**Kick-off: self-driving tow tractor**

Plants and parcel yards want trailer trains that run without a driver, but with someone able to climb in and take over. We will build a battery-electric tow tractor with a closed driver's cab that can also drive itself. We expect to sell 120 a year at a middle price.

**Work**
- Tow 6000 kg at 2.5 m/s on level floors, and take the same train up 7 % ramps.
- The hitch must stand a pull of 4500 N.
- Run 7 hours on one charge. The routes average a draw of 1.9 kW.
- Stop the full train from top speed within 6 m on the level when the way is blocked.

**Size**
- At most 2200 mm long, 1200 mm wide and 2650 mm high over everything, for aisles and doors.
- At most 1500 kg with its battery, for the lifts.
- Turn within an outer radius of 2.1 m.

**It must fit**
- Trailer drawbars at 274, 330 and 386 mm above the floor, with 25 mm pins.
- The customers' 48 V, 280 Ah battery blocks: 830 mm across, 494 mm long, 465 mm high plus a plug on top, 529 kg. Their trolleys pull the block out sideways. One person should change it without taking the seat off.

**Surroundings and safety**
- Paved yards and halls, in rain as well as dry.
- A driver of up to 100 kg, seated.
- Driverless trucks fall under ISO 3691-4. Detection of people and emergency stops must reach performance level d.

**Means**
We have a general vehicle workshop for cutting, forming, welding, machining and painting. Foundries, forges, gear cutters, moulders, plastics formers, extruders and electronics houses are all within reach, and so are the usual catalogue parts.

The designer's answer:

**Grip comes before power**

I start with the pull. At 2 % rolling resistance, the train, a 1380 kg tractor and a driver need 7480 × 9.81 × 0.02 = 1.47 kN on the level. The 7 % ramp needs about 6.6 kN. The tyres must pass that on, so I choose the driven axle first.

With 55 % of 13.5 kN on the rear axle, a pull of 4500 N at 330 mm height moves 4.5 × 330 / 1110 = 1.3 kN from front to rear. The rear tyres then need a grip of 4.5 / 8.8 = 0.51. A driven front wheel would need 4.5 / 4.7 = 0.96, which rubber on wet concrete doesn't give. So the rear axle drives.

One 4.5 kW induction motor lies beside the axle and drives a differential. Two motors would save the differential but need a second inverter. Two spur stages of 17:76 give 20:1, so 2330 rpm becomes 2.5 m/s on 205 mm wheels. The axle gets 340 N m rated and 930 N m peak, which is 1.66 and 4.54 kN at the floor. The level run is covered continuously. The ramp isn't, and I return to it below.

At peak the last pinion's teeth carry 930 / 0.095 = 9.8 kN. Over 32 mm of face at module 2.5, with a form factor of about 3, that is some 370 MPa at the root. This calls for case-hardened 16MnCr5. The case is sand-cast ductile iron with 2° of draft. Both halves are the same casting with the same machining, so one pattern serves. The motor bolts to one side and a spring-applied parking brake to the other.

Each half shaft also carries its wheel. Pulling hard, 4.4 kN of weight and 2.3 kN of thrust add up to 5.0 kN, 74 mm outside the joint between hub and bearing ring. That gives about 48 MPa of bending there, against roughly 100 MPa of clamping from the hub nut (estimated at 75 kN), so the joint stays shut on smooth floors. Side forces and potholes still have to be added to that sum.

**Turning in 2.1 m**

With two steered front wheels near the 914 mm rear track, the inner one would have to turn about 62°, more than a usual track-rod linkage gives. A single front wheel needs no linkage. At 45° of lock the windscreen's lower corner would still sweep 2.14 m. At 60° it sweeps 1.82 m, so I take ±60°.

Turning the wheel at standstill under an estimated 6.5 kN, driver included, takes about 0.7 × 6500 × √(0.11²/8 + 0.025²) = 210 N m. A 400 W servo with a 25:1 reducer drives a 17-tooth pinion on a 153-tooth wheel, 225:1 in all, and gives 240 N m rated and 480 peak. The hand column has its own pinion at 9:1. An idler sits between it and the gear; without it the fork would turn against the hand wheel. The stem runs in two opposed 30212 taper bearings.

The front wheel hangs on a trailing arm with two coil springs, which can move 17 mm up and 9 mm down at the wheel. The axle draws out sideways and the wheel drops between the links, with the springs left on their stops.

Three wheels on a narrow track tip more readily than four. The inverter therefore slows the tractor by steering angle: 2.5 m/s up to 18°, and 1.0 m/s at full lock.

**A frame with a hole through it**

The battery leaves sideways, so deep side sills are out: they would stand in its way. Two 60 × 60 × 5 tubes of S355 run under it instead, through notches in both bulkheads. Taken as a point load between the axles, the battery gives 5190 × 594 × 516 / 1110 = 1.43 kN m. Two tubes of 16.8 cm³ see 43 MPa. The notches will be worse, and I want strains measured there.

The block slides on nylon strips along two angle rails. Rollers would need more height. At a friction of 0.25 the trolley must pull about 1.3 kN. Two plates stop the block on the left, and two bolted plates lock it on the right. One hand knob frees the side panel together with the cover over the hood's side opening, so the plug is in reach with hood and seat in place. Two steel straps bridge the battery and carry the seat; the plastic hood carries nobody.

At 120 a year, press tools don't pay. The frame is mostly laser-cut plate, bent where needed and welded. The cab is bent and sawn box tube under 2 mm sheet. It drops over the frame with 4 mm a side, which shims fill, because two large weldments never match exactly. Cowl and hoods are thermoformed ASA: one cheap tool each, and 3° of draft on the hoods' sides. Injection tools of that size would never earn their cost.

The hitch has four jaws 56 mm apart, which leave three 41 mm slots centred on the given heights. At 4500 N the pin sees 41 MPa. The 15 mm cross member bends between the rear members at about 2250 × 290 / 9040 = 72 MPa.

**Seeing and stopping**

The navigation lidar stands on a mast, with its top at 2400 mm, to look over the 1990 mm roof. A safety scanner under its hood looks forward and down, and two more sit low at the sides. They and three stop buttons feed a safety relay that works in two stages. First it removes traction torque and applies the drums, while the steering stays live and keeps the path. At standstill it drops the parking brake and releases the steering.

Three drums at 1.1 kN each, plus rolling resistance, give (3.3 + 1.47) / 7.48 = 0.64 m/s², so 4.9 m from full speed.

Down a 7 % ramp the full train pushes with 7480 × 9.81 × 0.07 = 5.1 kN, more than those 4.8 kN, and would run away. Every trailer that goes down ramps therefore needs an overrun brake, which customers may have to retrofit; its force has to be worked out and a stop on the slope tested. The parking brake alone, at 640 / 0.205 = 3.1 kN, can't hold that train there either, so the trailers' brakes must also lock when parked. The model below shows none of the changes I ask for in these notes, and this one holds up its release.

**Cables that must move**

Inverter, fuses and converters sit on an aluminium plate under the rear hood. The plate is also the lid of the window through which the motor lifts out. The front harness runs under the battery between the two tubes, through grommets in both bulkheads. Motor cables hang in loops to the sprung axle. The front brake hose comes down outside the fork's sweep and loops to a clip on it.

**Building it**

The frame is welded and painted first. The rear axle is built on the bench with its springs and hung from below, and the motor is lowered through the deck. Next come idler and gear pan, the fork from below, and the front wheel. Steering column, pedals, wiring and cowl follow, then the glazed cab with its mast, lowered whole. Hood, seat, battery and doors go on last.

**Against the brief**

- 6000 kg at 2.5 m/s on the level: met, 1.47 kN needed and 1.66 kN rated.
- Full train up 7 %: missed. 4540 / (9.81 × 0.09) = 5.14 t all-up, so 3.7 t of trailers, and only for as long as the motor stands its peak torque. A bigger motor alone wouldn't cure it: the rear tyres would need a grip of about 0.7, which I can't count on in the wet. More ballast would eat the mass limit. So I ask the buyer how long the ramps are and whether trains may be split for them; if not, the front wheel must be driven too, with its own motor and inverter, to add the missing 6.6 − 4.5 = 2.1 kN. The fork has no room for that motor yet, and the rear one must stand its peak torque for the whole climb.
- Hitch pull of 4500 N: met. In the top slot the upper bolts take 93 % of the pull; even if the upper half of the cross member carried that alone, it would see about 135 MPa against a yield of 355.
- 7 hours: to be tested with a new block, missed with an aged one. 1.9 × 7 = 13.3 kWh from a nominal 13.4 kWh leaves no reserve, and a block that has lost a tenth of its capacity lasts 13.4 × 0.9 / 1.9 = 6.3 hours. The blocks are the customers' own, so I ask the buyer whether a top-up during a break is allowed.
- Stop within 6 m: 4.9 m by calculation, before any reaction time; to be tested. The other 1.1 m leave 0.44 s for scanner, relay and brake pressure; if their data add up to more, the drums need a higher pressure.
- Length: met, 1966 of 2200 mm. Width: met, 1070 of 1200 mm over the door handles. Height: met, 2400 of 2650 mm.
- Mass: not shown yet. The pieces add up to about 1380 kg, 120 kg under the limit. Some of their densities are rough, and a driven front wheel would add to them, so the heavy pieces need true weights, and the first tractor goes on the scales.
- Turning radius: met, 1.82 of 2.1 m.
- Drawbar heights and pin: met, with slots at 274, 330 and 386 mm and a 25 mm pin.
- Battery change: the block fits, with 8 mm at each end and 10 mm above its lid in the hood's opening, and the seat stays on; one-person handling is to be tested. I ask the buyer whether the blocks have M12 threads for the right-hand plates.
- Seated driver of 100 kg: met. Even all on one strap, it makes about 136 MPa against a yield of 235.
- Rain: to be tested on doors, hatch and hood seals.
- ISO 3691-4 and level d: to be assessed on the finished stop circuit. The two stop buttons on the cab are drawn blue and must become red on yellow.
- Middle price at 120 a year: not costed; made and bought parts need prices before release.

design.py (build123d, millimetres) builds the pieces and their assembly, and ends with product, the parts list, where each made piece names the folder of its shop programs. Its other words: bodies: what moves as one, the first standing still; joins: how the copies of a body hold; joints: a tree, each at 0 in the pose drawn; after: joints that move first; holds_by: the pair that keeps a setting, or hand, or load; stops: copies that meet at the end of a range; loops: pins that close a linkage; couples: gears, screws, belts and cables; rolls: how it runs on the floor; springs: their two ends; cables: drawn only; order: each copy with the way it comes from, and how far; show: about six seconds of the product at work; comes_out: pulls right out; along: threaded on before the wire is fixed; bends: pressed aside as the other moves; carries: the load of its use; yearly: how many are made in a year; spec: the ratings, loads, sizes and flows of such a product; drives: what moves each axis; unit: two parts of one bought reducer or screw. Part 1 of 7:

FILE: design.py
"""Autonomous three-wheel tow tractor, 6000 kg. z is up, -y is forward, +x is the driver's left."""
from functools import cache
from math import acos, atan2, copysign, cos, degrees, dist, hypot, pi, radians, sin, sqrt, tan

from build123d import *


def polar(r, angle, about=(0, 0)):
    return about[0] + r * cos(radians(angle)), about[1] + r * sin(radians(angle))


def bolt_circle(d, count, start=0, about=(0, 0)):
    return [polar(d / 2, start + 360 * k / count, about) for k in range(count)]


def both(*points):
    """Each point and its mirror image in x."""
    return [(s * p[0], *p[1:]) for p in points for s in (-1, 1)]


def grid(w, h, about=(0, 0)):
    return [(about[0] + a * w / 2, about[1] + b * h / 2) for b in (-1, 1) for a in (-1, 1)]


def mirrored(*half):
    """The corners of a symmetric outline from those on its +x side."""
    return [*half, *((-p[0], *p[1:]) for p in half[::-1] if p[0])]


def unit_screws(width, about=(0, 0)):
    """The two screws in the ears of an electronic unit."""
    return [(about[0] + s * (width / 2 - 8), about[1]) for s in (-1, 1)]


def box_corners(x0, x1, y0, y1, r=0):
    return [(x0, y0, r), (x1, y0, r), (x1, y1, r), (x0, y1, r)]


def meshed(mate_at, mate_teeth, mate_turn, at, teeth):
    """The turn at which a gear's teeth lie in the gaps of its mate."""
    line = degrees(atan2(at[1] - mate_at[1], at[0] - mate_at[0]))
    return line + 180 + (180 + (line - mate_turn) * mate_teeth) % 360 / teeth


# ======== Sizes

# ---- Axes
WHEELBASE, TRAIL = 1110, 25
REAR_Y = 25
FRONT_Y = REAR_Y - WHEELBASE
STEER_Y = FRONT_Y - TRAIL
TYRE_R, TYRE_W, TRACK = 205, 110, 914
STEER_RANGE = 60

# ---- Fasteners: screws in tapped holes get medium threadlocker, loose nuts have a nylon insert
THROUGH = 2500  # a hole of this depth, both ways, passes any piece
CENTRE_DEPTH, PRESSURE_ANGLE, SPLINE_SHIFT = 3.5, 20, 0.8  # splines: JIS D 2001, side fit
CLEAR = {3: 3.4, 4: 4.5, 5: 5.5, 6: 6.6, 8: 9, 10: 11, 12: 13.5, 16: 17.5, 20: 21}
PITCH = {3: 0.5, 4: 0.7, 5: 0.8, 6: 1, 8: 1.25, 10: 1.5, 12: 1.75, 16: 2, 20: 2.5, 24: 3}
HEXAGON = {6: (10, 4, 5.2), 8: (13, 5.3, 6.8), 10: (16, 6.4, 8.4), 12: (18, 7.5, 10.8), 16: (24, 10, 14.8), 20: (30, 12.5, 18), 24: (36, 15, 21.5)}  # flats, head, nut
CAP_HEAD = {3: (5.5, 2.5), 4: (7, 3), 5: (8.5, 4), 6: (10, 5), 8: (13, 6), 10: (16, 8), 12: (18, 10)}  # head, key
WELD_NUT = {5: (8, 4.7, 15.5), 6: (10, 6.6, 18.5), 8: (13, 9.6, 22.5), 10: (16, 12.6, 26.5)}  # flats, height, flange
LARGE_WASHER = (6.4, 18, 1.6)
BUTTON_HEAD = {5: (9.5, 2.75, 3), 6: (10.5, 3.3, 4)}  # head, height, key
FLAT_HEAD = {5: (11.2, 3)}  # head, key

# ---- Frame
HALF, SKIRT_T = 482, 8
SILL_Z, KEEL_Z, NOSE_Z, TAIL_Z = 460, 131, 216, 190
TAIL_Y = 450
RELIEF_Y, RELIEF_Z, RELIEF_TURN = -1212, (170, 184, 197, 208, NOSE_Z), 10  # the lower edge rises round the corner, so many degrees a step
NOSE_CORNER_Y, NOSE_SWEEP, NOSE_CORNER_R, NOSE_R = -1382, 19, 160, 1100
NOSE = [(-HALF, -700), (-HALF, NOSE_CORNER_Y, NOSE_CORNER_R), (0, NOSE_CORNER_Y - HALF * tan(radians(NOSE_SWEEP)), NOSE_R), (HALF, NOSE_CORNER_Y, NOSE_CORNER_R), (HALF, -700)]
CORNER_AXIS = (HALF - NOSE_CORNER_R, NOSE_CORNER_Y + NOSE_CORNER_R * tan(radians(45 - NOSE_SWEEP / 2)))
INSIDE = HALF - SKIRT_T
ARCH_R, ARCH_T, ARCH_Z, ARCH_IN, ARCH_OUT, ARCH_FOOT_Z = 245, 4, 200, 395, 512, 145
BULKHEAD_T = 8
BAY_REAR, BAY_FRONT = REAR_Y - ARCH_R - BULKHEAD_T, -770  # inner faces of the battery bay
BAY_MIDDLE = (BAY_FRONT + BAY_REAR) / 2
PANEL_GAP, PANEL_FRONT, TONGUE, TONGUE_Z = 4, -742, 28, (258, 408)
PANEL_REAR, PANEL_STEP_Y, PANEL_STEP_Z = BAY_REAR, -190, (345, 405)
HOOK_STEP, HOOK_T, HOOK_SLOT, HOOK_PLAY, PANEL_TILT = 300, 8, (450, 462), 0.3, 8  # a battery panel stands on two hooks, tilts out and lifts off
DECK_T, FLOOR_T, UNDERPLATE_T, GROMMET_GRIP, MEMBRANE_T = 4, 5, 4, 4.5, 0.8
DRAINS, DRAIN_D = [(x, BAY_MIDDLE + y) for y in (-150, 150) for x in (-350, 0, 350)], 20  # in the underplate, beside and between the two tubes
CHANNEL, CHANNEL_Y = (60, 60, 5, 10), (-900, -105)  # two tubes join nose and tail, through both bulkheads: width, height, wall, corner; their ends
RAIL_Z, RAIL, SLIDE_STRIP, RAIL_PLAY = KEEL_Z + UNDERPLATE_T + CHANNEL[1], (60, 8), (40, 6), 1.5  # angle: leg, wall; strip: width, height
BATTERY_Z = RAIL_Z + RAIL[1] + SLIDE_STRIP[1]
LANES, LANE_Z, DROP_Y, HARNESS_D = (-105, -35, 35, 105), 165, -170, 40  # the harness under the battery
LANE_HOLES = [(x, LANE_Z) for x in LANES]
CROSS_Y, CROSS_T, RECESS = 370, 15, 120  # rear face of the cross member, and half the hitch recess
MEMBER_T, REAR_MEMBER_X, REAR_MEMBER_Z, FRONT_MEMBER_X = 10, 378, 320, 218  # outer faces
CHANNEL_X, NOTCH_PLAY, KNEE_Y = FRONT_MEMBER_X - MEMBER_T - CHANNEL[0] / 2, 0.5, -135  # each tube laps a front member and a rear knee
CABLE_WAY, CABLE_WAY_D, SPANNER_HOLE = (-827, 300), 70, 32  # in the members
MOTOR_WINDOW, MOTOR_PULL = (88, 358, 48, 288), 26  # the motor is drawn off its spline and lifted through the deck
HEAD_Z, HEAD_T, HEAD_HALF, HEAD_REAR, WALL_Y, WALL_T = 520, 12, 225, -880, -1372, 4  # head plate and front wall
PHASE_HOLE, BRAKE_LEAD_HOLE, SPEED_LEAD_HOLE, CABLE_HOLE, LEAD_HOLE = (190, -90), (-185, -70), (245, -70), 50, 20  # in the deck
LOOM_HOLES, HOSE_HOLE, PIPE_HOLE = [(295, -1345), (350, -1345)], (255, -1130), (350, -1095)  # in the floor
FRONT_LUG_BOLT, REAR_LUG_BOLT = (-1257, 424), (-82, 441)
LUG_T, LUG_HOLE, LUG_SLOT, LUG_WASHER = 6, 14, 26, (10.5, 25, 4)  # the cab drops over the frame with 4 a side, which shims fill; its rear lugs are slotted

# ---- Hitch
HITCH_HEIGHTS, JAW_T, JAW_HALF, HITCH_END = (274, 330, 386), 15, 50, 480
JAW_STEP = HITCH_HEIGHTS[1] - HITCH_HEIGHTS[0]
JAW_Z = [HITCH_HEIGHTS[0] + (k - 0.5) * JAW_STEP - JAW_T / 2 for k in range(4)]
HITCH_BOLTS, PIN_Y = grid(156, 130, (0, HITCH_HEIGHTS[1])), 446
HITCH_PIN = [(25, -200, 0), (40, 0, 12), (22, 12, 48), (34, 48, 64)]
TAIL_LAMPS, TAIL_LAMP_SCREWS, TAIL_LEAD_Y = (300, 390), both((60, 0)), 398
CLIP_Z, CLIP_WIRE, CLIP_TRAVEL = -191, 4, 70  # the R-clip under the lowest jaw, from the pin's head
CLIP = [(30, 0), (-32, 0, 7), (-32, 14.6, 7), (4, 14.6, 14), (11, 11.4, 6), (26, 17)]
CHARGE_AT, CHARGE_D, CHARGE_SCREWS = (185, 290), 48, grid(72, 52)
CHARGE_HOLE = (CHARGE_AT[0], 392)
DECK_LEADS = [BRAKE_LEAD_HOLE, SPEED_LEAD_HOLE, *both((TAIL_LAMPS[0], TAIL_LEAD_Y))]

# ---- Cab
CAB_IN, CAB_OUT = 452, 492
TUBE, PILLAR, DOOR_TUBE = (40, 40, 2.5, 5), (80, 40, 2.5, 5), (25, 25, 2, 4)  # width, height, wall, corner
DOOR_REAR, DOOR_FRONT, DOOR_TOP, DOOR_KINK_Z, DOOR_RAKE = -122, -1215, 1963, 1230, 20
DOOR_PEAK = DOOR_FRONT + (DOOR_TOP - DOOR_KINK_Z) * tan(radians(DOOR_RAKE))
DOOR = [(DOOR_REAR, SILL_Z), (DOOR_REAR, DOOR_TOP), (DOOR_PEAK, DOOR_TOP, 195), (DOOR_FRONT, DOOR_KINK_Z, 200), (DOOR_FRONT, SILL_Z)]  # the painted face
OPENING, SKIN_LAP, SEAL_W, FRAME_INSET = 6, 12, 22, 9.5  # offsets from it: doorway, skin, seal; centre of the door's frame
SKIN_T, SKIN_X = 1.5, 503
PILLAR_FRONT = DOOR_REAR + OPENING
PILLAR_Y, CAB_REAR, PILLAR_TOP = PILLAR_FRONT + PILLAR[0] / 2, PILLAR_FRONT + PILLAR[0], 2014
HOOP_FRONT = DOOR_FRONT - OPENING - TUBE[0]
GUTTER_OUT, GUTTER_END_Z, GUTTER_T = 518, 1292, 3
SHEET_T, ROOF_Z, ROOF_KINK_Y = 2, 1990, -720
CROSS_TUBES = [(CAB_REAR - 20, ROOF_Z - 22), (-215, ROOF_Z - 22), (-635, ROOF_Z - 22), (CAB_REAR - 20, 745)]
SCREEN_FOOT, SCREEN_RAKE, SCREEN_LENGTH = (-1443, 955), 25, 1032
SCREEN = Plane((0, *SCREEN_FOOT), x_dir=(1, 0, 0), z_dir=(0, -cos(radians(SCREEN_RAKE)), sin(radians(SCREEN_RAKE))))
SCREEN_TOP = polar(SCREEN_LENGTH, 90 - SCREEN_RAKE, SCREEN_FOOT)
ROOF_SLOPE = degrees(atan2(ROOF_Z - SHEET_T - SCREEN_TOP[1], ROOF_KINK_Y - SCREEN_TOP[0]))
WINDSCREEN = box_corners(-428, 428, 105, 958, 62)
GASKET_W, GASKET_LAP, GLASS_LAP, GLASS_T = 22, 9, 14, 5
GLASS_SQUEEZE, PANE_SQUEEZE, SEAL_SQUEEZE = 1.2, 0.3, 1.5  # how far the rubber is pressed in
UPPER_WINDOW = [(-178, 1226, 75), (-178, 1903, 85), (-924, 1912, 125), (-1186, 1238, 80)]
SLIDER_W, SLIDER_SPLIT, SLIDER_CATCHES = 28, (-590, -550), ((-235, 1515, 0), (-1012, 1535, 21))
SLIDER_SCREWS = [(0.5,), (0.25, 0.75), (0.5,), (0.25, 0.75)]  # their heads on the frame, as shares of each side
SLIDER_TRAVEL = 265
SLIDER_LAP = 7.5  # the frame's flange on the skin; the gap round its spigot takes the tolerances and a bead of elastic sealant
PANE_T, PANE_GAP, PANE_LAP, CHANNEL_W, CHANNEL_HALF, CHANNEL_DEPTH = 4, 3, 6, 9, 7.5, 5.5
LOWER_WINDOW = [(-182, 797, 75), (-182, 1106, 85), (-1092, 1130, 105), (-1260, 612, 165), (-786, 612, 95), (-786, 800, 70)]
HANDLE_AT, LATCH_SCREWS = (-1100, 1184), both((32, 0))
LATCH_DEPTH, LATCH_NOSE, BOLT_TIP, BOLT_TRAVEL, BOLT_DEPTH, STRIKER_T = 46, 92, 120, 12, (34, 44), 8
CORD_EYE, DOOR_EYE_Y, DECK_EYE, HATCH_EYE_X, SILL_EYE = (24, 28, 8), -330, (461, -200), -220, (-350, -61)  # the check cords' eyes
HINGE_AT, HINGE_Z, HINGE_H, LEAF_T, LEAF_L, PAD = (SKIN_X, -56), (818, 1843), 90, 5, 108, (30, 10)
KNUCKLE_H = HINGE_H / 2
KNUCKLE, FIXED_KNUCKLE, KNUCKLE_BORE = [(20, 0, KNUCKLE_H)], [(22, 0, KNUCKLE_H)], [(10.2, 0, KNUCKLE_H)]
HINGE_PIN = [(10, -HINGE_H - 5, -HINGE_H - 1.55), (8, -HINGE_H - 1.55, -HINGE_H - 0.5), (10, -HINGE_H - 0.5, 0), (18, 0, 4)]
HATCH, HATCH_Y = box_corners(-446, 446, 765, 1945, 30), CAB_REAR + 16
HATCH_WINDOW, HATCH_HINGE_X, HATCH_HINGE_Z = box_corners(-378, 378, 1030, 1785, 70), -495, (1098, 1750)
HATCH_HANDLE_AT, HATCH_FRAME = (CAB_IN - BOLT_TIP - 1, 900), (436, 799, 1911)
STOP_AT, PANEL_HOLE = (-1382, 1002), 22.5
FRONT_LUG, EYE_Y, EYE_BOSS = (-1304, -1238, 386, 516), -565, (28, 60, 20)
GRIP_Z, GRIP_D, GRIP = 1480, 16, [(-70, 0), (-70, 110, 32), (70, 110, 32), (70, 0)]
PULL_AT, PULL_D, PULL = (-770, 1185), 12, [(-95, 0), (-95, 42, 24), (95, 42, 24), (95, 0)]
MIRROR_HOLES, LASHING_TAB = both((423, 990)), (40, 552, 610, 6)  # plugged holes for mirrors, in the surround; the tab: reach, from, to, thickness
WIPER_AT, WIPER_PARK, WIPER_ARM, WIPER_BLADE, WIPER_CRANK, WIPER_RANGE = (0, 993), 32, 465, 450, 6, (-64, 3)
WIPER_STUD, ARM_NUT_Z, BLADE_SQUEEZE = (36, 47), 39, 0.5
BOX_HALF, BOX_Y, BOX_Z = 330, (-245, CAB_REAR - 14), (1636, ROOF_Z - SHEET_T - TUBE[1])  # computer box
BOX_SCREWS = grid(560, BOX_Z[1] - BOX_Z[0] - 36, (0, sum(BOX_Z) / 2))
FILTER_AT, FILTER, FILTER_HOLE = (150, -145), (120, 140, 18), 90  # the air inlet under the box
FILTER_SCREWS = [(0, s * (FILTER[1] / 2 - 10)) for s in (-1, 1)]
FILTER_BOLTS = [(FILTER_AT[0] + x, FILTER_AT[1] + y) for x, y in FILTER_SCREWS]
BOX_UNITS = {  # place; width, depth, height, fins, sockets
    "Computer": ((-130, 1790), (250, 170, 75, 12, 4)), "Ethernet switch": ((130, 1850), (170, 70, 40, 0, 5)), "Radio": ((130, 1730), (170, 70, 40, 0, 2))}
BOX_UNIT_SCREWS = [p for at, size in BOX_UNITS.values() for p in unit_screws(size[0], at)]
BOX_PORT, PILLAR_HOLES, PILLAR_HOLE = (-190, 1890), (600, 1890), 30  # cable ways in the box's ends and the pillars
SOCKET_D, SOCKET_H, SOCKET_STEP = 14, 12, 20
ROOF_GLAND, ROOF_SPACER = (-40, -500), (25, 8)
ANTENNA_AT, ANTENNA_STUD = (200, -450), (16, -14, 0)  # on the roof, behind the mast

# ---- Mast and rear rack
PROFILE, PROFILE_BORE = 30, 6.8
MAST_X, MAST_RAIL_Y, MAST_Z, MAST_FEET, MAST_CROSS_Y = 100, (-980, -550), 2010, (-580, -690), (-965, -825)
RACK_X, RACK_RAIL_Y, RACK_Z, RACK_FEET, RACK_CROSS_Y = 422, (-320, -90), 2060, (-140, -270), (-305, -105)
POST_Y, POST_D, POST_WALL, PLATE_T, PLATFORM_Z = -895, 76.1, 3, 4, 2220
FOOT_BOLTS = both((MAST_X, MAST_CROSS_Y[0]), (MAST_X, POST_Y + 35))
PLATFORM, HOUSING_HALF, HOUSING_Y, HOUSING_TOP = (100, -998, -835), 88, (-998, -856), 2274
LIDAR_Y, LIDAR_D, LIDAR_TOP, LIDAR_SCREWS = -918, 92, 2400, bolt_circle(64, 3, 90)
HOUSING_T, HOUSING_PORT_Z, TAB_T, WASHER_T = 3, 2248, 6, 2
LID_SCREWS = both((HOUSING_HALF - 24, LIDAR_Y))
LEAD_CLAMP_Y, LEAD_CLAMP_SCREWS, LEAD_CLAMP_H = -953, both((22, 0)), 32  # the clamp that grips the scanner's leads
LEAD_CLAMP_BOLTS = [(x, LEAD_CLAMP_Y) for x, _ in LEAD_CLAMP_SCREWS]
HOOD_HALF, HOOD_TILT, HOOD_L = 76, 18, 250
HOOD = Plane((0, HOUSING_Y[0] - 8, HOUSING_TOP + HOUSING_T), x_dir=(1, 0, 0), z_dir=(0, -sin(radians(HOOD_TILT)), cos(radians(HOOD_TILT))))
SCANNER_AT, SCANNER_SCREWS = -150, both((35, 35))

COWL_REAR, COWL_TOP, COWL_WALL = -1288, 950, 4
COWL_PLAN = [(0, -1456), (120, -1449), (225, -1431), (330, -1401), (385, -1370), (421, -1331), (443, -1285), (451, -1250)]  # half plans: at the foot,
COWL_BULGE = [(0, -1458), (120, -1451), (225, -1440), (330, -1440), (405, -1413), (447, -1354), (465, -1284), (470, -1250)]  # through the lamps
COWL_BROW = [(0, -1416), (112, -1410), (208, -1395), (303, -1368), (356, -1343), (391, -1314), (414, -1281), (427, -1250)]  # and at the top
BULGE_Z, BROW_Z = (556, 598, 728, 772), 690  # where the lamp band rises, stands and fades; where the brow starts to lean
SOFFIT_Z, SOFFIT_GAP = SCREEN_FOOT[1] - SHEET_T, 3  # a plate closes the windscreen's overhang from below
BROW_SEAL, BROW_SEAL_Z = (15, 25), 943  # its seal: width, height; it meets the cowl at that height
FILLER = [(432, SILL_Z + 4), (CAB_IN - SHEET_T, SILL_Z + 4), (CAB_IN - SHEET_T, SOFFIT_Z), (398, SOFFIT_Z), (432, 780, 400)]  # closes the gap between cowl and cab
LAMP_AT, LAMP_Y, LAMP_SIZE, LAMP_SCREWS, LAMP_LEAD = (276, 663), COWL_BULGE[2][1], (126, 128, 14), both((22, 0)), (0, 30)
LAMP_BEZEL = 8
LAMP_HOLE, LAMP_THREAD = 12, (-3.5, -16)  # two studs on pilots locate each lamp in the cowl
LAMP_BOLTS, LAMP_LEADS = ([(x + a, z + b) for x, z in both(LAMP_AT) for a, b in holes] for holes in (LAMP_SCREWS, [LAMP_LEAD]))
HOOD_WALL, BATTERY_HOOD_WALL, HOOD_DRAFT, COVER_GAP = 4, 5, 3, 1.5
BATTERY_HOOD = (446, -860, PILLAR_Y - 18, 800, 90, 45)  # half width, front, rear, top, upright and top radii
HOOD_OPENING, OPENING_STEP, COVER_LAP = (255, 690, 746), 32, 11  # in each side, about the battery's middle: half length, top over the battery and over its plug; where it steps up
HOOD_SIDE = Plane((BATTERY_HOOD[0], 0, SILL_Z), x_dir=(0, 1, 0), z_dir=(cos(radians(HOOD_DRAFT)), 0, sin(radians(HOOD_DRAFT))))
KNOB_UP, HOOD_NUT = 262, (11, -3, 4.8)  # one hand knob holds each panel; its nut: hole, from, to
REAR_HOOD_HALF, REAR_HOOD_Y, REAR_HOOD_R = 470, (CAB_REAR + 6, 424), (50, 40)
REAR_HOOD_TOP, REAR_HOOD_KNEE, REAR_HOOD_SLOPE = 722, 125, 20
RIM_SEAL = (6, 2.2)  # under the rear hood's edge
SLOPE = Plane((0, REAR_HOOD_KNEE, REAR_HOOD_TOP), x_dir=(1, 0, 0), z_dir=(0, sin(radians(REAR_HOOD_SLOPE)), cos(radians(REAR_HOOD_SLOPE))))
STRAP_X, STRAP_W, STRAP_T, STRAP_LEGS, STRAP_FEET = 280, 60, 8, (-770, -226), (-822, -174)
BOW_X, BOW_W, BOW_T, BOW_SCREWS = 390, 30, 6, (115, 205)
HOOD_SCREWS = [(s * BOW_X, y) for s in (-1, 1) for y in BOW_SCREWS]

# ---- Driver's place
SEAT_BOLTS, SEAT_Y, SEAT_HALF, SEAT_H = grid(2 * STRAP_X, 240, (0, -480)), (-740, -290), 222, 85
BACK_PIVOT, BACK_SIZE, BACK_SWING = (-270, 125), (470, 76), 100
COLUMN_TILT, CARDAN_Z, DASH_ALONG, WHEEL_ALONG = 25, 768, 154, 474
HAND_WHEEL_D, WHEEL_SPOKES = 310, (25, 155, 270)
DASH_T, DASH_HALF, DASH_REAR, RIB_X, BRACKET_T = 6, 372, 80, 195, 3
WHEEL_HUB, WHEEL_SEAT, WHEEL_WEB = -72, 28, 8  # the hub's foot, its bore's depth and the web under its screw
COLUMN_END = WHEEL_ALONG - DASH_ALONG + WHEEL_HUB + WHEEL_SEAT
YOKE_BORE, YOKE_SLIP = (26, 62), 6  # floor and mouth, from the cross; the upper shaft slides so far either way before it is clamped
COLUMN_BALL = (215, 32)  # above the dash, diameter: this self-aligning bearing and the cardan joint alone locate the upper shaft
WALL_HALF, LAMP_BRACKET, KEY_WAY, SEAT_LEAD = 322, (43, 20), 18, (-175, -225)
WALL_UNITS = {"Horn": ((-105, 860), (130, 90, 30, 0, 1)), "Junction box": ((84, 860), (196, 70, 30, 0, 15))}
WALL_UNIT_SCREWS = [p for at, size in WALL_UNITS.values() for p in unit_screws(size[0], at)]
THROTTLE_AT, BRAKE_PEDAL_AT, ACTUATOR_AT, FLOOR_UNIT_SCREWS = (-415, -1130), (-295, -1190), (350, -1220), [(0, -85), (0, 85)]
THROTTLE_W, BRAKE_PEDAL_W = 50, 70  # 60 between the treads
PEDAL_BOLTS = [(x + a, y + b) for x, y in (THROTTLE_AT, BRAKE_PEDAL_AT, ACTUATOR_AT) for a, b in FLOOR_UNIT_SCREWS]
GUARD_HALF, GUARD_Y, GUARD_TOP, GUARD_SCREWS = 180, (-1240, -1000), 745, grid(400, 160, (0, -1120))
DISPLAY_AT, KEY_AT, RESET_AT, DASH_STOP_AT, COLUMN_SCREWS = (-220, 5), (170, 10), (225, 10), (300, 10), grid(96, 40)  # on the dash, from the column
DISCONNECT_AT, DISCONNECT_Z, DISCONNECT_HOLE, DISCONNECT_T = (350, -560), 785, 50, 5  # beside the seat, under the driver's hand
DISCONNECT_SCREWS, DISCONNECT_STUDS = [(0, -35), (0, 35)], both((15, 58, -26))

# ---- Battery and electrics
BATTERY = (830, PANEL_FRONT + 4, -244, 465)  # across, front, rear, height: it slides along its rails on to a change trolley, to the right
BATTERY_Y = (BATTERY[1] + BATTERY[2]) / 2
STRIP_INSET, STRIP_SCREWS, STRIP_SINK = 30, (-330, 0, 330), 1  # the screws' heads lie under the face that wears
STRIP_Y, RAIL_FOOT, STOP_PLATE_T = (BATTERY[1] + STRIP_INSET, BATTERY[2] - STRIP_INSET), (48, 20), 10  # the foot: width, thickness
STOP_BOLT_Z, BATTERY_TAP = (RAIL_Z - CHANNEL[1] / 2, BATTERY_Z + 35), 22  # it runs against two plates on the left, and two on the right tie it to the rails' feet
BATTERY_BOLTS = [(y, STOP_BOLT_Z[1] - BATTERY_Z) for y in STRIP_Y]
PLUG_X, PLUG_Y, PLUG_Z = -350, -370, BATTERY[3] + 28  # the middle of the socket's mouth, within reach from the right
TRAY, TRAY_T = (-372, 372, -20, 345), 8
TRAY_BOLTS = grid(660, 325, (0, 162))
INVERTER_AT, INVERTER_SCREWS = (190, 130), grid(190, 135)
INVERTER_BOLTS = [(INVERTER_AT[0] + x, INVERTER_AT[1] + y) for x, y in INVERTER_SCREWS]
FLOOR_BOLTS, DECK_BOLTS = both((STRAP_X, STRAP_FEET[0])), both((STRAP_X, STRAP_FEET[1])) + TRAY_BOLTS
INVERTER_STUDS, INVERTER_PLUGS = [(x, -50, 76) for x in (-64, -32, 0, 32, 64)], [(x, 42, 80) for x in (-35, -21, -7, 7, 21, 35)]  # B+, B-, U, V, W; signals
TRAY_UNITS = {
    "Steering drive": ((190, 285), (160, 80, 45, 7, 6)), "Sensor converter": ((-5, 290), (170, 70, 42, 8, 4)), "Lamp converter": ((-205, 290), (170, 70, 42, 8, 3)),
    "Safety relay": ((-12, 190), (176, 60, 50, 0, 14)), "Fuse box": ((-205, 25), (140, 60, 40, 0, 6)), "Contactor": ((10, 100), (110, 56, 70)),
    "Main fuse": ((10, 20), (130, 40, 30)), "Charge fuse": ((230, 10), (130, 40, 30))}
SAFETY_PLUGS = ("right laser", "brake coil", "front scanner", "front loom", "contactor", "speed", "left laser",
                "CAN in", "supply", "charger", "steering drive", "CAN out", "inverter", "brake feed")
TRAY_SCREWS = [p for at, size in TRAY_UNITS.values() for p in unit_screws(size[0], at)]
UNIT_SIZES, STUD_X, STUD_H = {name: size for name, (_, size) in {**BOX_UNITS, **WALL_UNITS, **TRAY_UNITS}.items()}, 22, 14
BOARD_AT, BOARD, BOARD_R, BOARD_T, STANDOFF_H = (-210, 130), (150, 100), 3, 1.6, 10
BOARD_HOLES = [(x * (BOARD[0] / 2 - 6), y * (BOARD[1] / 2 - 6)) for y in (-1, 1) for x in (-1, 0, 1)]
BOARD_PLUGS = {"supply": (-52, 38), "left lamp": (22, 40), "right lamp": (44, 40), "loom": (-32, -38), "wiper": (-64, 8), "seat": (-64, -18),
               "drives": (62, 18), "battery": (62, -10), "computer": (44, -40)}
SIDE_LASER_X, SIDE_LASER_SCREWS = 350, both((52, 170))

# ---- Wheels: z = 0 is the tyre's middle, +z the side of the bolt heads
RIM_R, RIM_FLANGE_R, RIM_DISC, HUB_PILOT = 101.5, 123, 5, 94  # 3.00D-8 split rim
WHEEL_BOLTS, TREAD_BLOCKS, SIDEWALL_RIBS = bolt_circle(140, 5, 90), 24, [(132, 48.6), (141, 50.6), (170, 52.8)]
DRUM_OUT, DRUM_IN = [(180, -68, -RIM_DISC)], [(164, -68, -13), (HUB_PILOT + 0.1, -13, -RIM_DISC)]
HUB_FLANGE, BRAKE_Z = (162, -25, -13), -74  # flange, and the brake plate's back
BRAKE_SCREWS, BRAKE_PORT = bolt_circle(100, 4, 45), (0, 72)
FEED_PORT, LINK_PORT = (30, 66), (52, 51)  # ahead of the rear axle, clear of the bump stop

CASE_TILT = 35
B6204, B6305, B6208 = (20, 47, 14), (25, 62, 17), (40, 80, 18)
B30208, B30212 = (40, 80, 19.75, 18, 16), (60, 110, 23.75, 22, 19)  # bore, outside, width, cone, cup
FIRST_STAGE, FINAL_STAGE = (1.5, 17, 76), (2.5, 17, 76)  # module, pinion, wheel
LAY_X = FINAL_STAGE[0] * sum(FINAL_STAGE[1:]) / 2
INPUT_X = LAY_X + FIRST_STAGE[0] * sum(FIRST_STAGE[1:]) / 2
CASE_ROOM, CASE_FLOOR, CASE_FACE, CASE_DRAFT = (104, 60), 48, 76, 2  # room round axle and input, depths from the joint
CASE_WALL, CASE_SIDE = 8, 15  # the side walls carry the axle's bending
CASE_BOSSES = [(0, 128), (LAY_X, 84), (INPUT_X, 114)]
CASE_EAR, CASE_EAR_H, EAR_SPOT, SHIM_T = 28, 18, (18, 2), 0.5  # spot face: diameter, depth; the shims set the carrier's preload
CASE_DOWELS, LEAD_IN = [(-121, 0), (INPUT_X + 77, 0)], 1
CASE_BOLTS = [(x, s * y) for x, y in ((-112, 48), (18, 120), (125, 95), (245, 50)) for s in (-1, 1)]
CUP_Z = CASE_FLOOR + B30208[2]
DIFF_SEAT = [(79.95, CASE_FLOOR, CUP_Z + SHIM_T), (66, CUP_Z + SHIM_T, CASE_FACE)]
LAY_SEAT = [(62.02, CASE_FLOOR, 65.15), (52, 65.15, 67)]
INPUT_SEAT = [(47.02, CASE_FLOOR, 62.15), (35, 62.15, 69), (24, 69, CASE_FACE)]
MOTOR_PILOT, MOTOR_SCREWS, FLANGE_SCREWS = (60, 3), bolt_circle(88, 4, 45), bolt_circle(104, 4, 45)
MOTOR_TAP = (13, 17)  # blind, so that no oil passes: depth of thread and of drill
DRIVE_D, DRIVE_Z, DRIVE_PILOT, SHIELD_T = 206, 22, 110, 12  # the flange for motor and brake, and their own: all screws are driven from outside
DRIVE_BOLTS = bolt_circle(186, 4, 45 - CASE_TILT)
DRIVE_FLANGE = [(MOTOR_PILOT[0] - 0.05, 0.5 - MOTOR_PILOT[1], 0), (DRIVE_D, 0, DRIVE_Z)], [(40, 0.5 - MOTOR_PILOT[1], 10), (DRIVE_PILOT, 10, DRIVE_Z)]
DRIVE_NOSE = [(DRIVE_PILOT - 0.05, -3, 0), (DRIVE_D, 0, SHIELD_T)]
CASE_SEATS = ((0, DIFF_SEAT), (LAY_X, LAY_SEAT), (INPUT_X, INPUT_SEAT))
# The left half has the filler on top and the level plug 45 above the axle, so that the lay wheel dips 36 deep; the right half has the drain
PLUGS, PLUG_FACE = [polar(89, 90 - CASE_TILT), polar(89, 150 - CASE_TILT)], 68
MOTOR_SPLINE, DIFF_SPLINE, HUB_SPLINE = (1, 17), (1.25, 22), (1.5, 22)  # module, teeth: JIS D 2001 19x17x1 in motor and brake, 30x22x1.25 in the side gears, 36x22x1.5
INPUT_TEETH, INPUT_SPLINES = (10, 32), ((-106, -85), (85, 106))
INPUT_SHAFT = [(18.8, -106, -85), (14.4, -85, -74), (20.01, -74, -CASE_FLOOR), (25, -CASE_FLOOR, -2), (21.5, -2, 10), (28.5, *INPUT_TEETH), (21.5, 32, 44), (25, 44, CASE_FLOOR), (20.01, CASE_FLOOR, 74), (14.4, 74, 85), (18.8, 85, 106)]
LAY_TEETH, LAY_WHEEL_Z = (-38, -4), (11, 31)
LAYSHAFT = [(25.01, -65, -CASE_FLOOR), (32, -CASE_FLOOR, -38), (47.5, *LAY_TEETH), (36, -4, 11), (34.07, *LAY_WHEEL_Z), (32, 31, CASE_FLOOR), (25.01, CASE_FLOOR, 65)]
LAY_WHEEL = [(117, *LAY_WHEEL_Z)], [(34, *LAY_WHEEL_Z)]
FINAL_WHEEL, FINAL_BOLTS = ([(195, -37, -5)], [(104, -37, -5)]), bolt_circle(130, 12, 15)
DIFF_FLANGE = (154, -5, 9)  # twelve M10 of grade 10.9 at 65 N m hold 2100 N m by friction, in oil
HUB_Z = TRACK / 2
BEARING_Z = HUB_Z + BRAKE_Z - 18
COLLAR_Z, SEAT_END = BEARING_Z - 10, BEARING_Z + B6208[2] - 1  # the seat ends inside the ring, so that the hub nut, at 300 N m, clamps hub and ring against the collar
COLLAR_D = 48  # inside its chamfer it gives the 6208's ring the standard abutment of 47
HALF_SHAFT = [(29.75, 14, 42), (24.2, 42, 55), (30, 55, 67), (35, 67, COLLAR_Z), (COLLAR_D, COLLAR_Z, BEARING_Z), (40.02, BEARING_Z, SEAT_END), (29, SEAT_END, 401), (35.7, 401, 438), (20, 438, 444), (24, 444, 470)]
NECK_R, COLLAR_R, SEAT_R, B6208_CORNER = 2.5, 4, 1, 1.1  # the shaft turns under the wheel's load, so its shoulders are rounded; the bearing's corner clears that of its seat
HALF_SHAFT_RADII = {COLLAR_Z: COLLAR_R, BEARING_Z: SEAT_R, **{z: NECK_R for neck in HALF_SHAFT[1:7:5] for z in neck[1:]}}
AXLE_FLANGE = [(65.95, 70, CASE_FACE), (128, CASE_FACE, 88), (76, 88, 118)], [(47, 70, 77), (40, 77, 98), (60.5, 98, 118)]
AXLE_TUBE = (60.3, 5, 98, 348)
# Tube, flange, end and spring seat are welded in a jig; the bearing seat and the brake's holes are then cut true to the flange
AXLE_END = [(76, 330, 340), (120, 340, HUB_Z + BRAKE_Z)], [(60.5, 330, AXLE_TUBE[3]), (50, AXLE_TUBE[3], BEARING_Z - 12), (68, BEARING_Z - 12, BEARING_Z), (80.01, BEARING_Z, HUB_Z + BRAKE_Z)]
REAR_HUB = [(52, BRAKE_Z, -25), HUB_FLANGE, (HUB_PILOT - 0.1, -13, 6)], [(33, BRAKE_Z, -17), (56, -17, 6)]
MOTOR_D, MOTOR_L, TERMINAL_BOX, PARKING_BRAKE = 164, 240, (122, 42, 50, 160), (165, SHIELD_T, 76)  # the box: reach, half height, from, to
SPRING_X, SPRING_W, LEAF, SPRING_EYES, EYE_D = 285, 50, 8, ((-178, 218), (315, 218)), 44
EYE_W, CENTRE_BOLT = SPRING_W + 2, (13, 8)  # over the bushes' sleeves; the head of the bolt that locates the axle
SHACKLE, SHACKLE_T, SHACKLE_BUSH, HANGER_BAR = (74, 36), 8, (12.2, 30.1), 50  # between the bolts, and width; the shackle swings as the spring flattens
SHACKLE_AT = (SPRING_EYES[1][0], SPRING_EYES[1][1] + SHACKLE[0])
BUMP_X = 356  # clear of the brake's back plate
SPRING_TOP, SADDLE_T, CLAMP_T = TYRE_R - 42, 20, 10
U_BOLT_X, U_BOLT_R = 33, AXLE_TUBE[0] / 2 + 5
CLAMP_Z = SPRING_TOP - 3 * LEAF - CLAMP_T

# ---- Front fork and steering
STEER_GEAR, IDLER_TEETH, STEER_BACKLASH = (2, 17, 153), 31, 0.2  # the idler makes the fork turn the same way as the hand wheel
PINION_R, IDLER_R, IDLER_REACH = (STEER_GEAR[0] * sum(pair) / 2 for pair in (STEER_GEAR[1:], (IDLER_TEETH, STEER_GEAR[2]), (IDLER_TEETH, STEER_GEAR[1])))
COLUMN_R = 180  # from the steering axis: the column's pinion stands clear of the gear
IDLER_ANGLE = degrees(acos((COLUMN_R ** 2 + IDLER_R ** 2 - IDLER_REACH ** 2) / (2 * COLUMN_R * IDLER_R)))
COLUMN_AT, IDLER_AT = (0, STEER_Y - COLUMN_R), polar(IDLER_R, -90 - IDLER_ANGLE, (0, STEER_Y))
SERVO_AT, NIPPLE_AT = polar(PINION_R, -40, (0, STEER_Y)), polar(PINION_R - STEER_GEAR[1], -135, (0, STEER_Y))
COLUMN_TURN = 90
IDLER_TURN = meshed(COLUMN_AT, STEER_GEAR[1], COLUMN_TURN, IDLER_AT, IDLER_TEETH)
GEAR_TURN = meshed(IDLER_AT, IDLER_TEETH, IDLER_TURN, (0, STEER_Y), STEER_GEAR[2])
UNIT_PILOT, UNIT_SCREWS, SENSOR_H = 50, grid(68, 68), 180  # each mesh is set within the play of its pilot
SERVO_PLUGS, CARDAN_ARM = both((12, -45, 170)), 16
CROWN_Z, GEAR_Z, GEAR_BOLTS = (432, 452), (469, 489), bolt_circle(160, 4, 45)
GEAR_SEAT, SPLASH_D = (202, 108, GEAR_Z[0] - CROWN_Z[1] - SHEET_T), 350  # the ring under the gear leaves room for the stem's weld
PAN_Z, PAN_Y, PAN_FOOT, PAN_HOLE = 457, (-1342, -940), 28, 316  # pan and splash disc overlap, and keep the wheel's spray from the teeth
PAN_SCREWS = both((160, PAN_Y[0] - 17), (160, PAN_Y[1] + 17))
PINION = [(38, 468, 490)], [(16, 468, 490)]
SHAFT_THREAD, PINION_WASHER = (PINION[0][0][1] - HEAD_Z + 0.5, PINION[0][0][1] - HEAD_Z + 13), (5.5, 22, 2)
IDLER, IDLER_BUSH = ([(66, *GEAR_Z)], [(26, *GEAR_Z)]), (20, 26.04, 20)
IDLER_PIN = [(19.94, GEAR_Z[0] - 0.3, GEAR_Z[1] + 0.3), (32, GEAR_Z[1] + 0.3, HEAD_Z - HEAD_T), (15.98, HEAD_Z - HEAD_T, HEAD_Z - 4)]
IDLER_WASHER = (6.4, 28, 3)
STOP_R, STOP_LUG_ANGLE, STOP_LUG_T = 128, 73, 15
STEM = [(70, CROWN_Z[0] + 6, CROWN_Z[1]), (80, CROWN_Z[1], 507), (59.98, 507, 530), (58, 530, 588), (59.98, 588, 611), (52, 611, 615), (55, 615, 634)]
GEAR_PILOT = STEM[1][0] + 0.1
HEAD_TUBE = [(130, 495, HEAD_Z), (185, HEAD_Z, 534), (130, 534, 639)]
HEAD_BORE = [(109.95, HEAD_TUBE[0][1], STEM[1][2] + B30212[2]), (100, STEM[1][2] + B30212[2], 590), (109.95, 590, HEAD_TUBE[2][2])]
STEM_TOP, CAP_T, STEM_WASHER_T, STEM_NUT = HEAD_BORE[2][1] + B30212[2], 6, 2, (75, 17)
HEAD_BOLTS, CAP_SCREWS, ENCODER_SCREWS = (158, 6, 0), bolt_circle(120, 3, 30), both((26, 0))
MAGNET_HOLDER, MAGNET_STUD, MAGNET_TAP = (22, 6, 9), 10, 14  # flats, aluminium under the magnet, top: it stands in a hole of the cap, 2 under the encoder
LINK_X, LINK_T, CHEEK_X, CHEEK_T = 87, 15, 104, 12
PIVOT, COIL_Y, LINK_SWING = (-250, 40), 92, (-2, 4)  # from the axle; the link floats between its stops under the tractor's weight
LINK_ANGLE, LINK_EYE, LINK_TUBE = degrees(atan2(-PIVOT[1], -PIVOT[0])), 38, (60.3, 5)  # a tube round the pivot, ahead of the tyre, makes both links one arm
CHEEK_TOP, CHEEK_RAKE, CHEEK_FOOT, FORK_TIE = (-135, 20), 45, 188, (200, 8)  # a plate between the raked front edges boxes the cheeks: length, thickness
LINK_STOP, LINK_BUFFER = 130, (12.2, 32, 14)  # from the pivot; bore, outside, length
BUFFER_AT = polar(LINK_STOP, LINK_ANGLE, PIVOT)
COIL_X, COIL, COIL_Z = 108, (10, 62, 9, 196), (262, CROWN_Z[0])  # wire, outside, coils, free length
COIL_SEAT_T = 8
COIL_SPIGOT = [(20, -COIL_SEAT_T, 0), (39, 0, 22)]
CHEEK_BORE, LINK_BORES, KEY = 25, (25.1, 30), (5, 10.3)  # the key: width, and reach from the axis
PIVOT_PIN, PIVOT_SCREWS = [(CHEEK_BORE - 0.07, -CHEEK_X - CHEEK_T, CHEEK_X + CHEEK_T), (54, CHEEK_X + CHEEK_T, CHEEK_X + CHEEK_T + 7)], bolt_circle(40, 3)
CLIP_AT, HOSE_D = (-118, 340), 8  # the brake hose's clip on the left cheek, in (y, z) from the front axle's foot
FRONT_BEARINGS, SLEEVE_D, SLEEVE_BORE, AXLE_EDGE = (-52, 33), 35, 25.1, 0.4
FRONT_AXLE = [(24, -130, -105), (21, -105, -100), (24.99, -100, 100), (21, 100, 105), (24, 105, 130)]  # it draws out to either side, and the wheel drops out between the links
BRAKE_CARRIER = [(120, -LINK_X, BRAKE_Z), (67.9, BRAKE_Z, BRAKE_Z + 4), (SLEEVE_D, BRAKE_Z + 4, FRONT_BEARINGS[0])], [(SLEEVE_BORE, -LINK_X, FRONT_BEARINGS[0])]
CARRIER_SCREWS = both((50, 0))  # they anchor the brake to the left link, from outside
HUB_SPACER, AXLE_SLEEVE = (FRONT_BEARINGS[0] + B6305[2], FRONT_BEARINGS[1]), (FRONT_BEARINGS[1] + B6305[2], LINK_X)
FRONT_HUB = ([(80, FRONT_BEARINGS[0], -25), HUB_FLANGE, (HUB_PILOT - 0.1, -13, 6), (80, 6, AXLE_SLEEVE[0])],  # the second seat is deeper: the spacer places its bearing
             [(61.98, FRONT_BEARINGS[0], HUB_SPACER[0]), (54, HUB_SPACER[0], HUB_SPACER[1] - 0.2), (61.98, HUB_SPACER[1] - 0.2, AXLE_SLEEVE[0])])


# ======== Sketches and features that the pieces share


def shifted(corners, d, closed=True):
    """Corners (x, y[, radius]) moved by d to the right of their run: outward, if they run anticlockwise."""
    out, n = [], len(corners)
    for k, c in enumerate(corners):
        here = Vector(*c[:2])
        a = (here - Vector(*corners[k - 1][:2])).normalized() if closed or k else None
        b = (Vector(*corners[(k + 1) % n][:2]) - here).normalized() if closed or k < n - 1 else a
        a = b if a is None else a
        p = here + Vector(a.Y + b.Y, -a.X - b.X) * (d / (1 + a.dot(b)))
        r = max(c[2] + d * copysign(1, a.cross(b).Z), 0) if len(c) > 2 and c[2] else 0
        out.append((p.X, p.Y, r))
    return out


def outline(corners):
    """A face through corners (x, y) or (x, y, radius)."""
    with BuildSketch() as sketch:
        Polygon(*[c[:2] for c in corners], align=None)
        for c in corners:
            if len(c) > 2 and c[2]:
                fillet(sketch.vertices().sort_by_distance((*c[:2], 0))[0], c[2])
    return sketch.sketch


def rectangle(x0, x1, y0, y1, r=0):
    return outline(box_corners(x0, x1, y0, y1, r))


def discs(points, d):
    with BuildSketch() as sketch:
        with Locations(*points):
            Circle(d / 2)
    return sketch.sketch


def band(corners, outer, inner):
    """The ring between two offsets of an outline."""
    return outline(shifted(corners, outer)) - outline(shifted(corners, inner))


def folded(points, t, r=None):
    """Section of bent sheet: the points are one face, the metal lies to their left. r is the inside radius; a third number is that face's own."""
    r = r or t
    face = [points[0]]
    for a, b, c in zip(points, points[1:], points[2:]):
        left = (b[0] - a[0]) * (c[1] - b[1]) > (b[1] - a[1]) * (c[0] - b[0])
        face.append(b if len(b) > 2 else (*b, r + t * left))
    face.append(points[-1])
    return outline(face + shifted(face, -t, closed=False)[::-1])


def box_section(w, h, wall, r):
    return band(box_corners(-w / 2, w / 2, -h / 2, h / 2, r), 0, -wall)


def centre_line(corners):
    """An open path in XY through corners with bend radii."""
    with BuildLine() as path:
        FilletPolyline(*[c[:2] for c in corners], radius=[c[2] for c in corners[1:-1]])
    return path.wire()


def side(x):
    """The plane at x whose sketch coordinates are (y, z); it faces +x."""
    return Plane.YZ.offset(x)


def across(y):
    """The plane at y whose sketch coordinates are (x, z); it faces forward."""
    return Plane.XZ.offset(-y)


def level(z):
    return Plane.XY.offset(z)


def drill(points, d, plane=Plane.XY, depth=None):
    """Holes in the part that is being built: right through, or so deep under the plane."""
    with Locations(*[plane.location * Pos(*p) for p in points]):
        if depth:
            Cylinder(d / 2, depth, align=(Align.CENTER, Align.CENTER, Align.MAX), mode=Mode.SUBTRACT)
        else:
            Hole(d / 2, THROUGH)


def lathe_profile(steps, edge, bore=False):
    """(r, z) along steps of (diameter, from, to), with a chamfer on each corner that a tool reaches from an end."""
    s, points = -1 if bore else 1, []
    for k, (d, z0, z1) in enumerate(steps):
        for z, way, beyond in ((z0, 1, steps[:k]), (z1, -1, steps[k + 1:])):
            free = edge and all(s * (d - other[0]) > 2 * edge for other in beyond)
            points += ([(d / 2 - s * edge, z), (d / 2, z + way * edge)] if free else [(d / 2, z)])[::way]
    return points


def turned(outside, inside=(), edge=0.5, centres=()):
    """Half section of a turned piece, to revolve about z, with a centre hole in the ends that are named."""
    skin = lathe_profile(outside, edge)
    end = lambda name, z, way: [(CENTRE_DEPTH * tan(radians(30)), z), (0, z - way * CENTRE_DEPTH)] if name in centres else [(0, z)]
    core = lathe_profile(inside, edge, bore=True)[::-1] if inside else end("+Z", skin[-1][1], 1) + end("-Z", skin[0][1], -1)[::-1]
    return Plane.XZ * outline(skin + core)


def tooth_flank(module, teeth, backlash, tip, root):
    """(radius, half angle) at the root, the foot, the middle and the tip of an involute flank."""
    pitch = module * teeth / 2
    base = pitch * cos(radians(PRESSURE_ANGLE))
    involute = lambda r: tan(acos(min(base / r, 1))) - acos(min(base / r, 1))
    half = lambda r: degrees((pi * module / 2 - backlash) / (2 * pitch) + involute(pitch) - involute(r))
    low, high = pitch - root * module, pitch + tip * module
    foot = max(base, low)
    return [(r, half(r)) for r in (low, foot, foot + 0.4 * (high - foot), high)]

def flanked(flank, teeth):
    """Outline of so many teeth, with one on +x."""
    edges = []
    for k in range(teeth):
        at = 360 * k / teeth
        for s in (-1, 1):
            low, foot, mid, high = (polar(r, at + s * a) for r, a in flank)
            edges += [Edge.make_three_point_arc(foot, mid, high)] + ([Edge.make_line(low, foot)] if dist(low, foot) > 1e-6 else [])
        (r0, a0), (r1, a1) = flank[0], flank[-1]
        edges.append(Edge.make_three_point_arc(polar(r1, at - a1), polar(r1, at), polar(r1, at + a1)))
        edges.append(Edge.make_line(polar(r0, at + a0), polar(r0, at + 360 / teeth - a0)))
    face = Face(Wire(edges))
    return face if face.normal_at().Z > 0 else -face


def toothed(module, teeth, backlash=0.1):
    """Outline of a spur gear."""
    return flanked(tooth_flank(module, teeth, backlash, 1, 1.25), teeth)


def spline_flank(module, teeth, play, tip, root):
    return tooth_flank(module, teeth, -play - 2 * SPLINE_SHIFT * module * tan(radians(PRESSURE_ANGLE)), tip, root)


def spline(module, teeth):
    """Outline of a shaft's stub-toothed spline; the hob leaves its roots a little deeper than the standard asks."""
    return flanked(spline_flank(module, teeth, 0, 0.9, 1.25 - SPLINE_SHIFT), teeth)


def spline_bore(module, teeth):
    """Corners of the standard's splined hole."""
    flank = spline_flank(module, teeth, 0.06, 1.15, 0)[1:]
    return [polar(r, 360 * k / teeth + s * a) for k in range(teeth) for s in (-1, 1) for r, a in flank[::-s]]


def cut_teeth(gear, z0, z1, blank_d):
    """Cuts the gaps of a toothed outline out of the part that is being built."""
    extrude(level(z0) * (discs([(0, 0)], blank_d + 2) - gear), amount=z1 - z0, dir=(0, 0, 1), mode=Mode.SUBTRACT)


# ======== Standard parts


def hexagon(flats, height):
    """A hexagon with both corners turned off."""
    r, c = flats / sqrt(3), flats * 0.06
    with BuildPart() as part:
        with BuildSketch():
            RegularPolygon(r, 6)
        extrude(amount=height)
        revolve(Plane.XZ * outline([(0, 0), (flats / 2 + 0.2, 0), (r + 0.2, c), (r + 0.2, height - c), (flats / 2 + 0.2, height), (0, height)]), mode=Mode.INTERSECT)
    return part.part


def shank(d, length):
    return Plane.XZ * outline([(0, 0), (0, -length), (d / 2 - 0.4, -length), (d / 2, 0.4 - length), (d / 2, 0)])


def key_socket(key, top, depth, at=(0, 0)):
    extrude(level(top) * outline(bolt_circle(key * 2 / sqrt(3), 6, 0, at)), amount=-depth, mode=Mode.SUBTRACT)


@cache
def make_bolt(d, length):
    with BuildPart() as part:
        add(hexagon(*HEXAGON[d][:2]))
        revolve(shank(d, length))
    return part.part


@cache
def make_cap_screw(d, length):
    head, key = CAP_HEAD[d]
    with BuildPart() as part:
        extrude(discs([(0, 0)], head), amount=d)
        chamfer(part.edges().sort_by(Axis.Z)[-1], d / 12)
        revolve(shank(d, length))
        key_socket(key, d, 0.55 * d)
    return part.part


@cache
def make_button_screw(d, length):
    head, height, key = BUTTON_HEAD[d]
    with BuildPart() as part:
        extrude(discs([(0, 0)], head), amount=height)
        fillet(part.edges().sort_by(Axis.Z)[-1], height - 0.5)
        revolve(shank(d, length))
        key_socket(key, height, 0.6 * height)
    return part.part


@cache
def make_flat_screw(d, length):
    """Countersunk; z = 0 is the top of its head."""
    head, key = FLAT_HEAD[d]
    with BuildPart() as part:
        revolve(shank(d, length))
        revolve(Plane.XZ * outline([(0, 0), (0, -head / 2), (head / 2, 0)]))
        key_socket(key, 0, 0.4 * d)
    return part.part


@cache
def make_nut(d):
    flats, _, height = HEXAGON[d]
    with BuildPart() as part:
        add(hexagon(flats, height))
        extrude(level(height) * discs([(0, 0)], 0.93 * flats), amount=0.3 * d)
        drill([(0, 0)], d)
    return part.part


@cache
def make_panel_nut(d, flats, height):
    with BuildPart() as part:
        add(hexagon(flats, height))
        drill([(0, 0)], d)
    return part.part


@cache
def make_weld_nut(d):
    flats, height, flange = WELD_NUT[d]
    with BuildPart() as part:
        add(hexagon(flats, height))
        extrude(discs([(0, 0)], flange), amount=0.3 * d)
        drill([(0, 0)], d)
    return part.part


@cache
def make_grommet(hole, wall, membrane=False):
    """z = 0 is the face that its broad flange lies on; the bead snaps through behind the wall. A membrane is pierced for each cable, and seals round it."""
    with BuildPart() as part:
        revolve(turned([(hole + 1.6, -wall - 2, -wall), (hole, -wall, 0), (hole + 8, 0, 2)], [(hole - 4, -wall - 2, 2)], edge=0))
        if membrane:
            extrude(discs([(0, 0)], hole - 2), amount=MEMBRANE_T)
    return part.part


@cache
def make_ring(bore, outside, width, edge=0.3):
    with BuildPart() as part:
        revolve(turned([(outside, 0, width)], [(bore, 0, width)], edge))
    return part.part


@cache
def make_lip_seal(shaft, outside, width):
    """As sold, with its lip under the shaft's size; z = 0 is the open side."""
    r, rim = shaft / 2, outside / 2
    with BuildPart() as part:
        revolve(Plane.XZ * outline([(rim + 0.1, 0), (rim + 0.1, width), (r + 0.6, width), (r - 0.4, 2.5), (r + 0.6, 1), (r + 2.5, 1), (r + 2.5, width - 1.5), (rim - 1.5, width - 1.5), (rim - 1.5, 0)]))
    return part.part


@cache
def make_bearing_ring(size, outer, corner=0.4):
    bore, outside, width = size
    pitch, ball = (bore + outside) / 2, 0.3 * (outside - bore)
    skin, hole = (outside, pitch + 0.6 * ball) if outer else (pitch - 0.6 * ball, bore)
    with BuildPart() as part:
        revolve(turned([(skin, 0, width)], [(hole, 0, width)], corner))
        revolve(Plane.XZ * discs([(pitch / 2, width / 2)], ball + 0.1 * outer), mode=Mode.SUBTRACT if outer else Mode.ADD)
    return part.part

# ======== Frame


def arch_opening():
    return discs([(REAR_Y, ARCH_Z)], 2 * ARCH_R) + rectangle(REAR_Y - ARCH_R, REAR_Y + ARCH_R, 0, ARCH_Z)


def panel_seam(gap):
    """The tongued front edge of the battery panel, from the bottom up, moved forward by gap."""
    low, high = TONGUE_Z[0] - gap, TONGUE_Z[1] + gap
    y, tip = PANEL_FRONT - gap, PANEL_FRONT - TONGUE - gap
    return [(y, KEEL_Z), (y, low), (tip, low), (tip, high), (y, high), (y, SILL_Z)]


@cache
def make_nose_skirt():
    x, y = CORNER_AXIS
    with BuildPart() as part:
        extrude(level(KEEL_Z) * folded(NOSE, SKIRT_T), amount=SILL_Z - KEEL_Z)
        extrude(side(0) * outline([*panel_seam(PANEL_GAP), (0, SILL_Z), (0, KEEL_Z)]), amount=HALF, both=True, mode=Mode.SUBTRACT)
        extrude(side(0) * outline([(RELIEF_Y, KEEL_Z), (RELIEF_Y - 26, RELIEF_Z[0] - 11, 110), (y, RELIEF_Z[0]), (y, KEEL_Z)]), amount=HALF, both=True, mode=Mode.SUBTRACT)
        for s in (-1, 1):
            rays = [Plane((s * x, y, 0), x_dir=(*polar(1, -90 + s * (90 - k * RELIEF_TURN)), 0), z_dir=(*polar(1, -180 + s * (90 - k * RELIEF_TURN)), 0)) for k in range(len(RELIEF_Z))]
            loft([ray * rectangle(NOSE_CORNER_R - 20, NOSE_CORNER_R + 10, 100, z) for ray, z in zip(rays, RELIEF_Z)], ruled=True, mode=Mode.SUBTRACT)
        extrude(level(NOSE_Z) * outline(mirrored((x, y), polar(400, -RELIEF_TURN * (len(RELIEF_Z) - 1), (x, y)), (x, -1700))), amount=-100, mode=Mode.SUBTRACT)
        drill([FRONT_LUG_BOLT], CLEAR[10], side(0))
    return part.part


@cache
def make_battery_panel():
    low, high = PANEL_STEP_Z
    with BuildPart() as part:
        extrude(outline([*panel_seam(0), (PANEL_REAR, SILL_Z), (PANEL_REAR, high), (PANEL_STEP_Y, high), (PANEL_STEP_Y, low), (PANEL_REAR, low), (PANEL_REAR, KEEL_Z)]), amount=SKIRT_T)
    return part.part


@cache
def make_panel_hook():
    """Its tapered nose drops into a slot of the underplate."""
    inner, outer, seat = HOOK_SLOT[0] + HOOK_PLAY, HOOK_SLOT[1] - HOOK_PLAY, KEEL_Z + UNDERPLATE_T
    with BuildPart() as part:
        extrude(outline([(INSIDE, seat), (INSIDE, seat + 45), (inner, seat + 15, 10), (inner, seat), (inner + 4, seat - 8, 2), (outer, seat - 8, 2), (outer, seat)]), amount=HOOK_T)
    return part.part
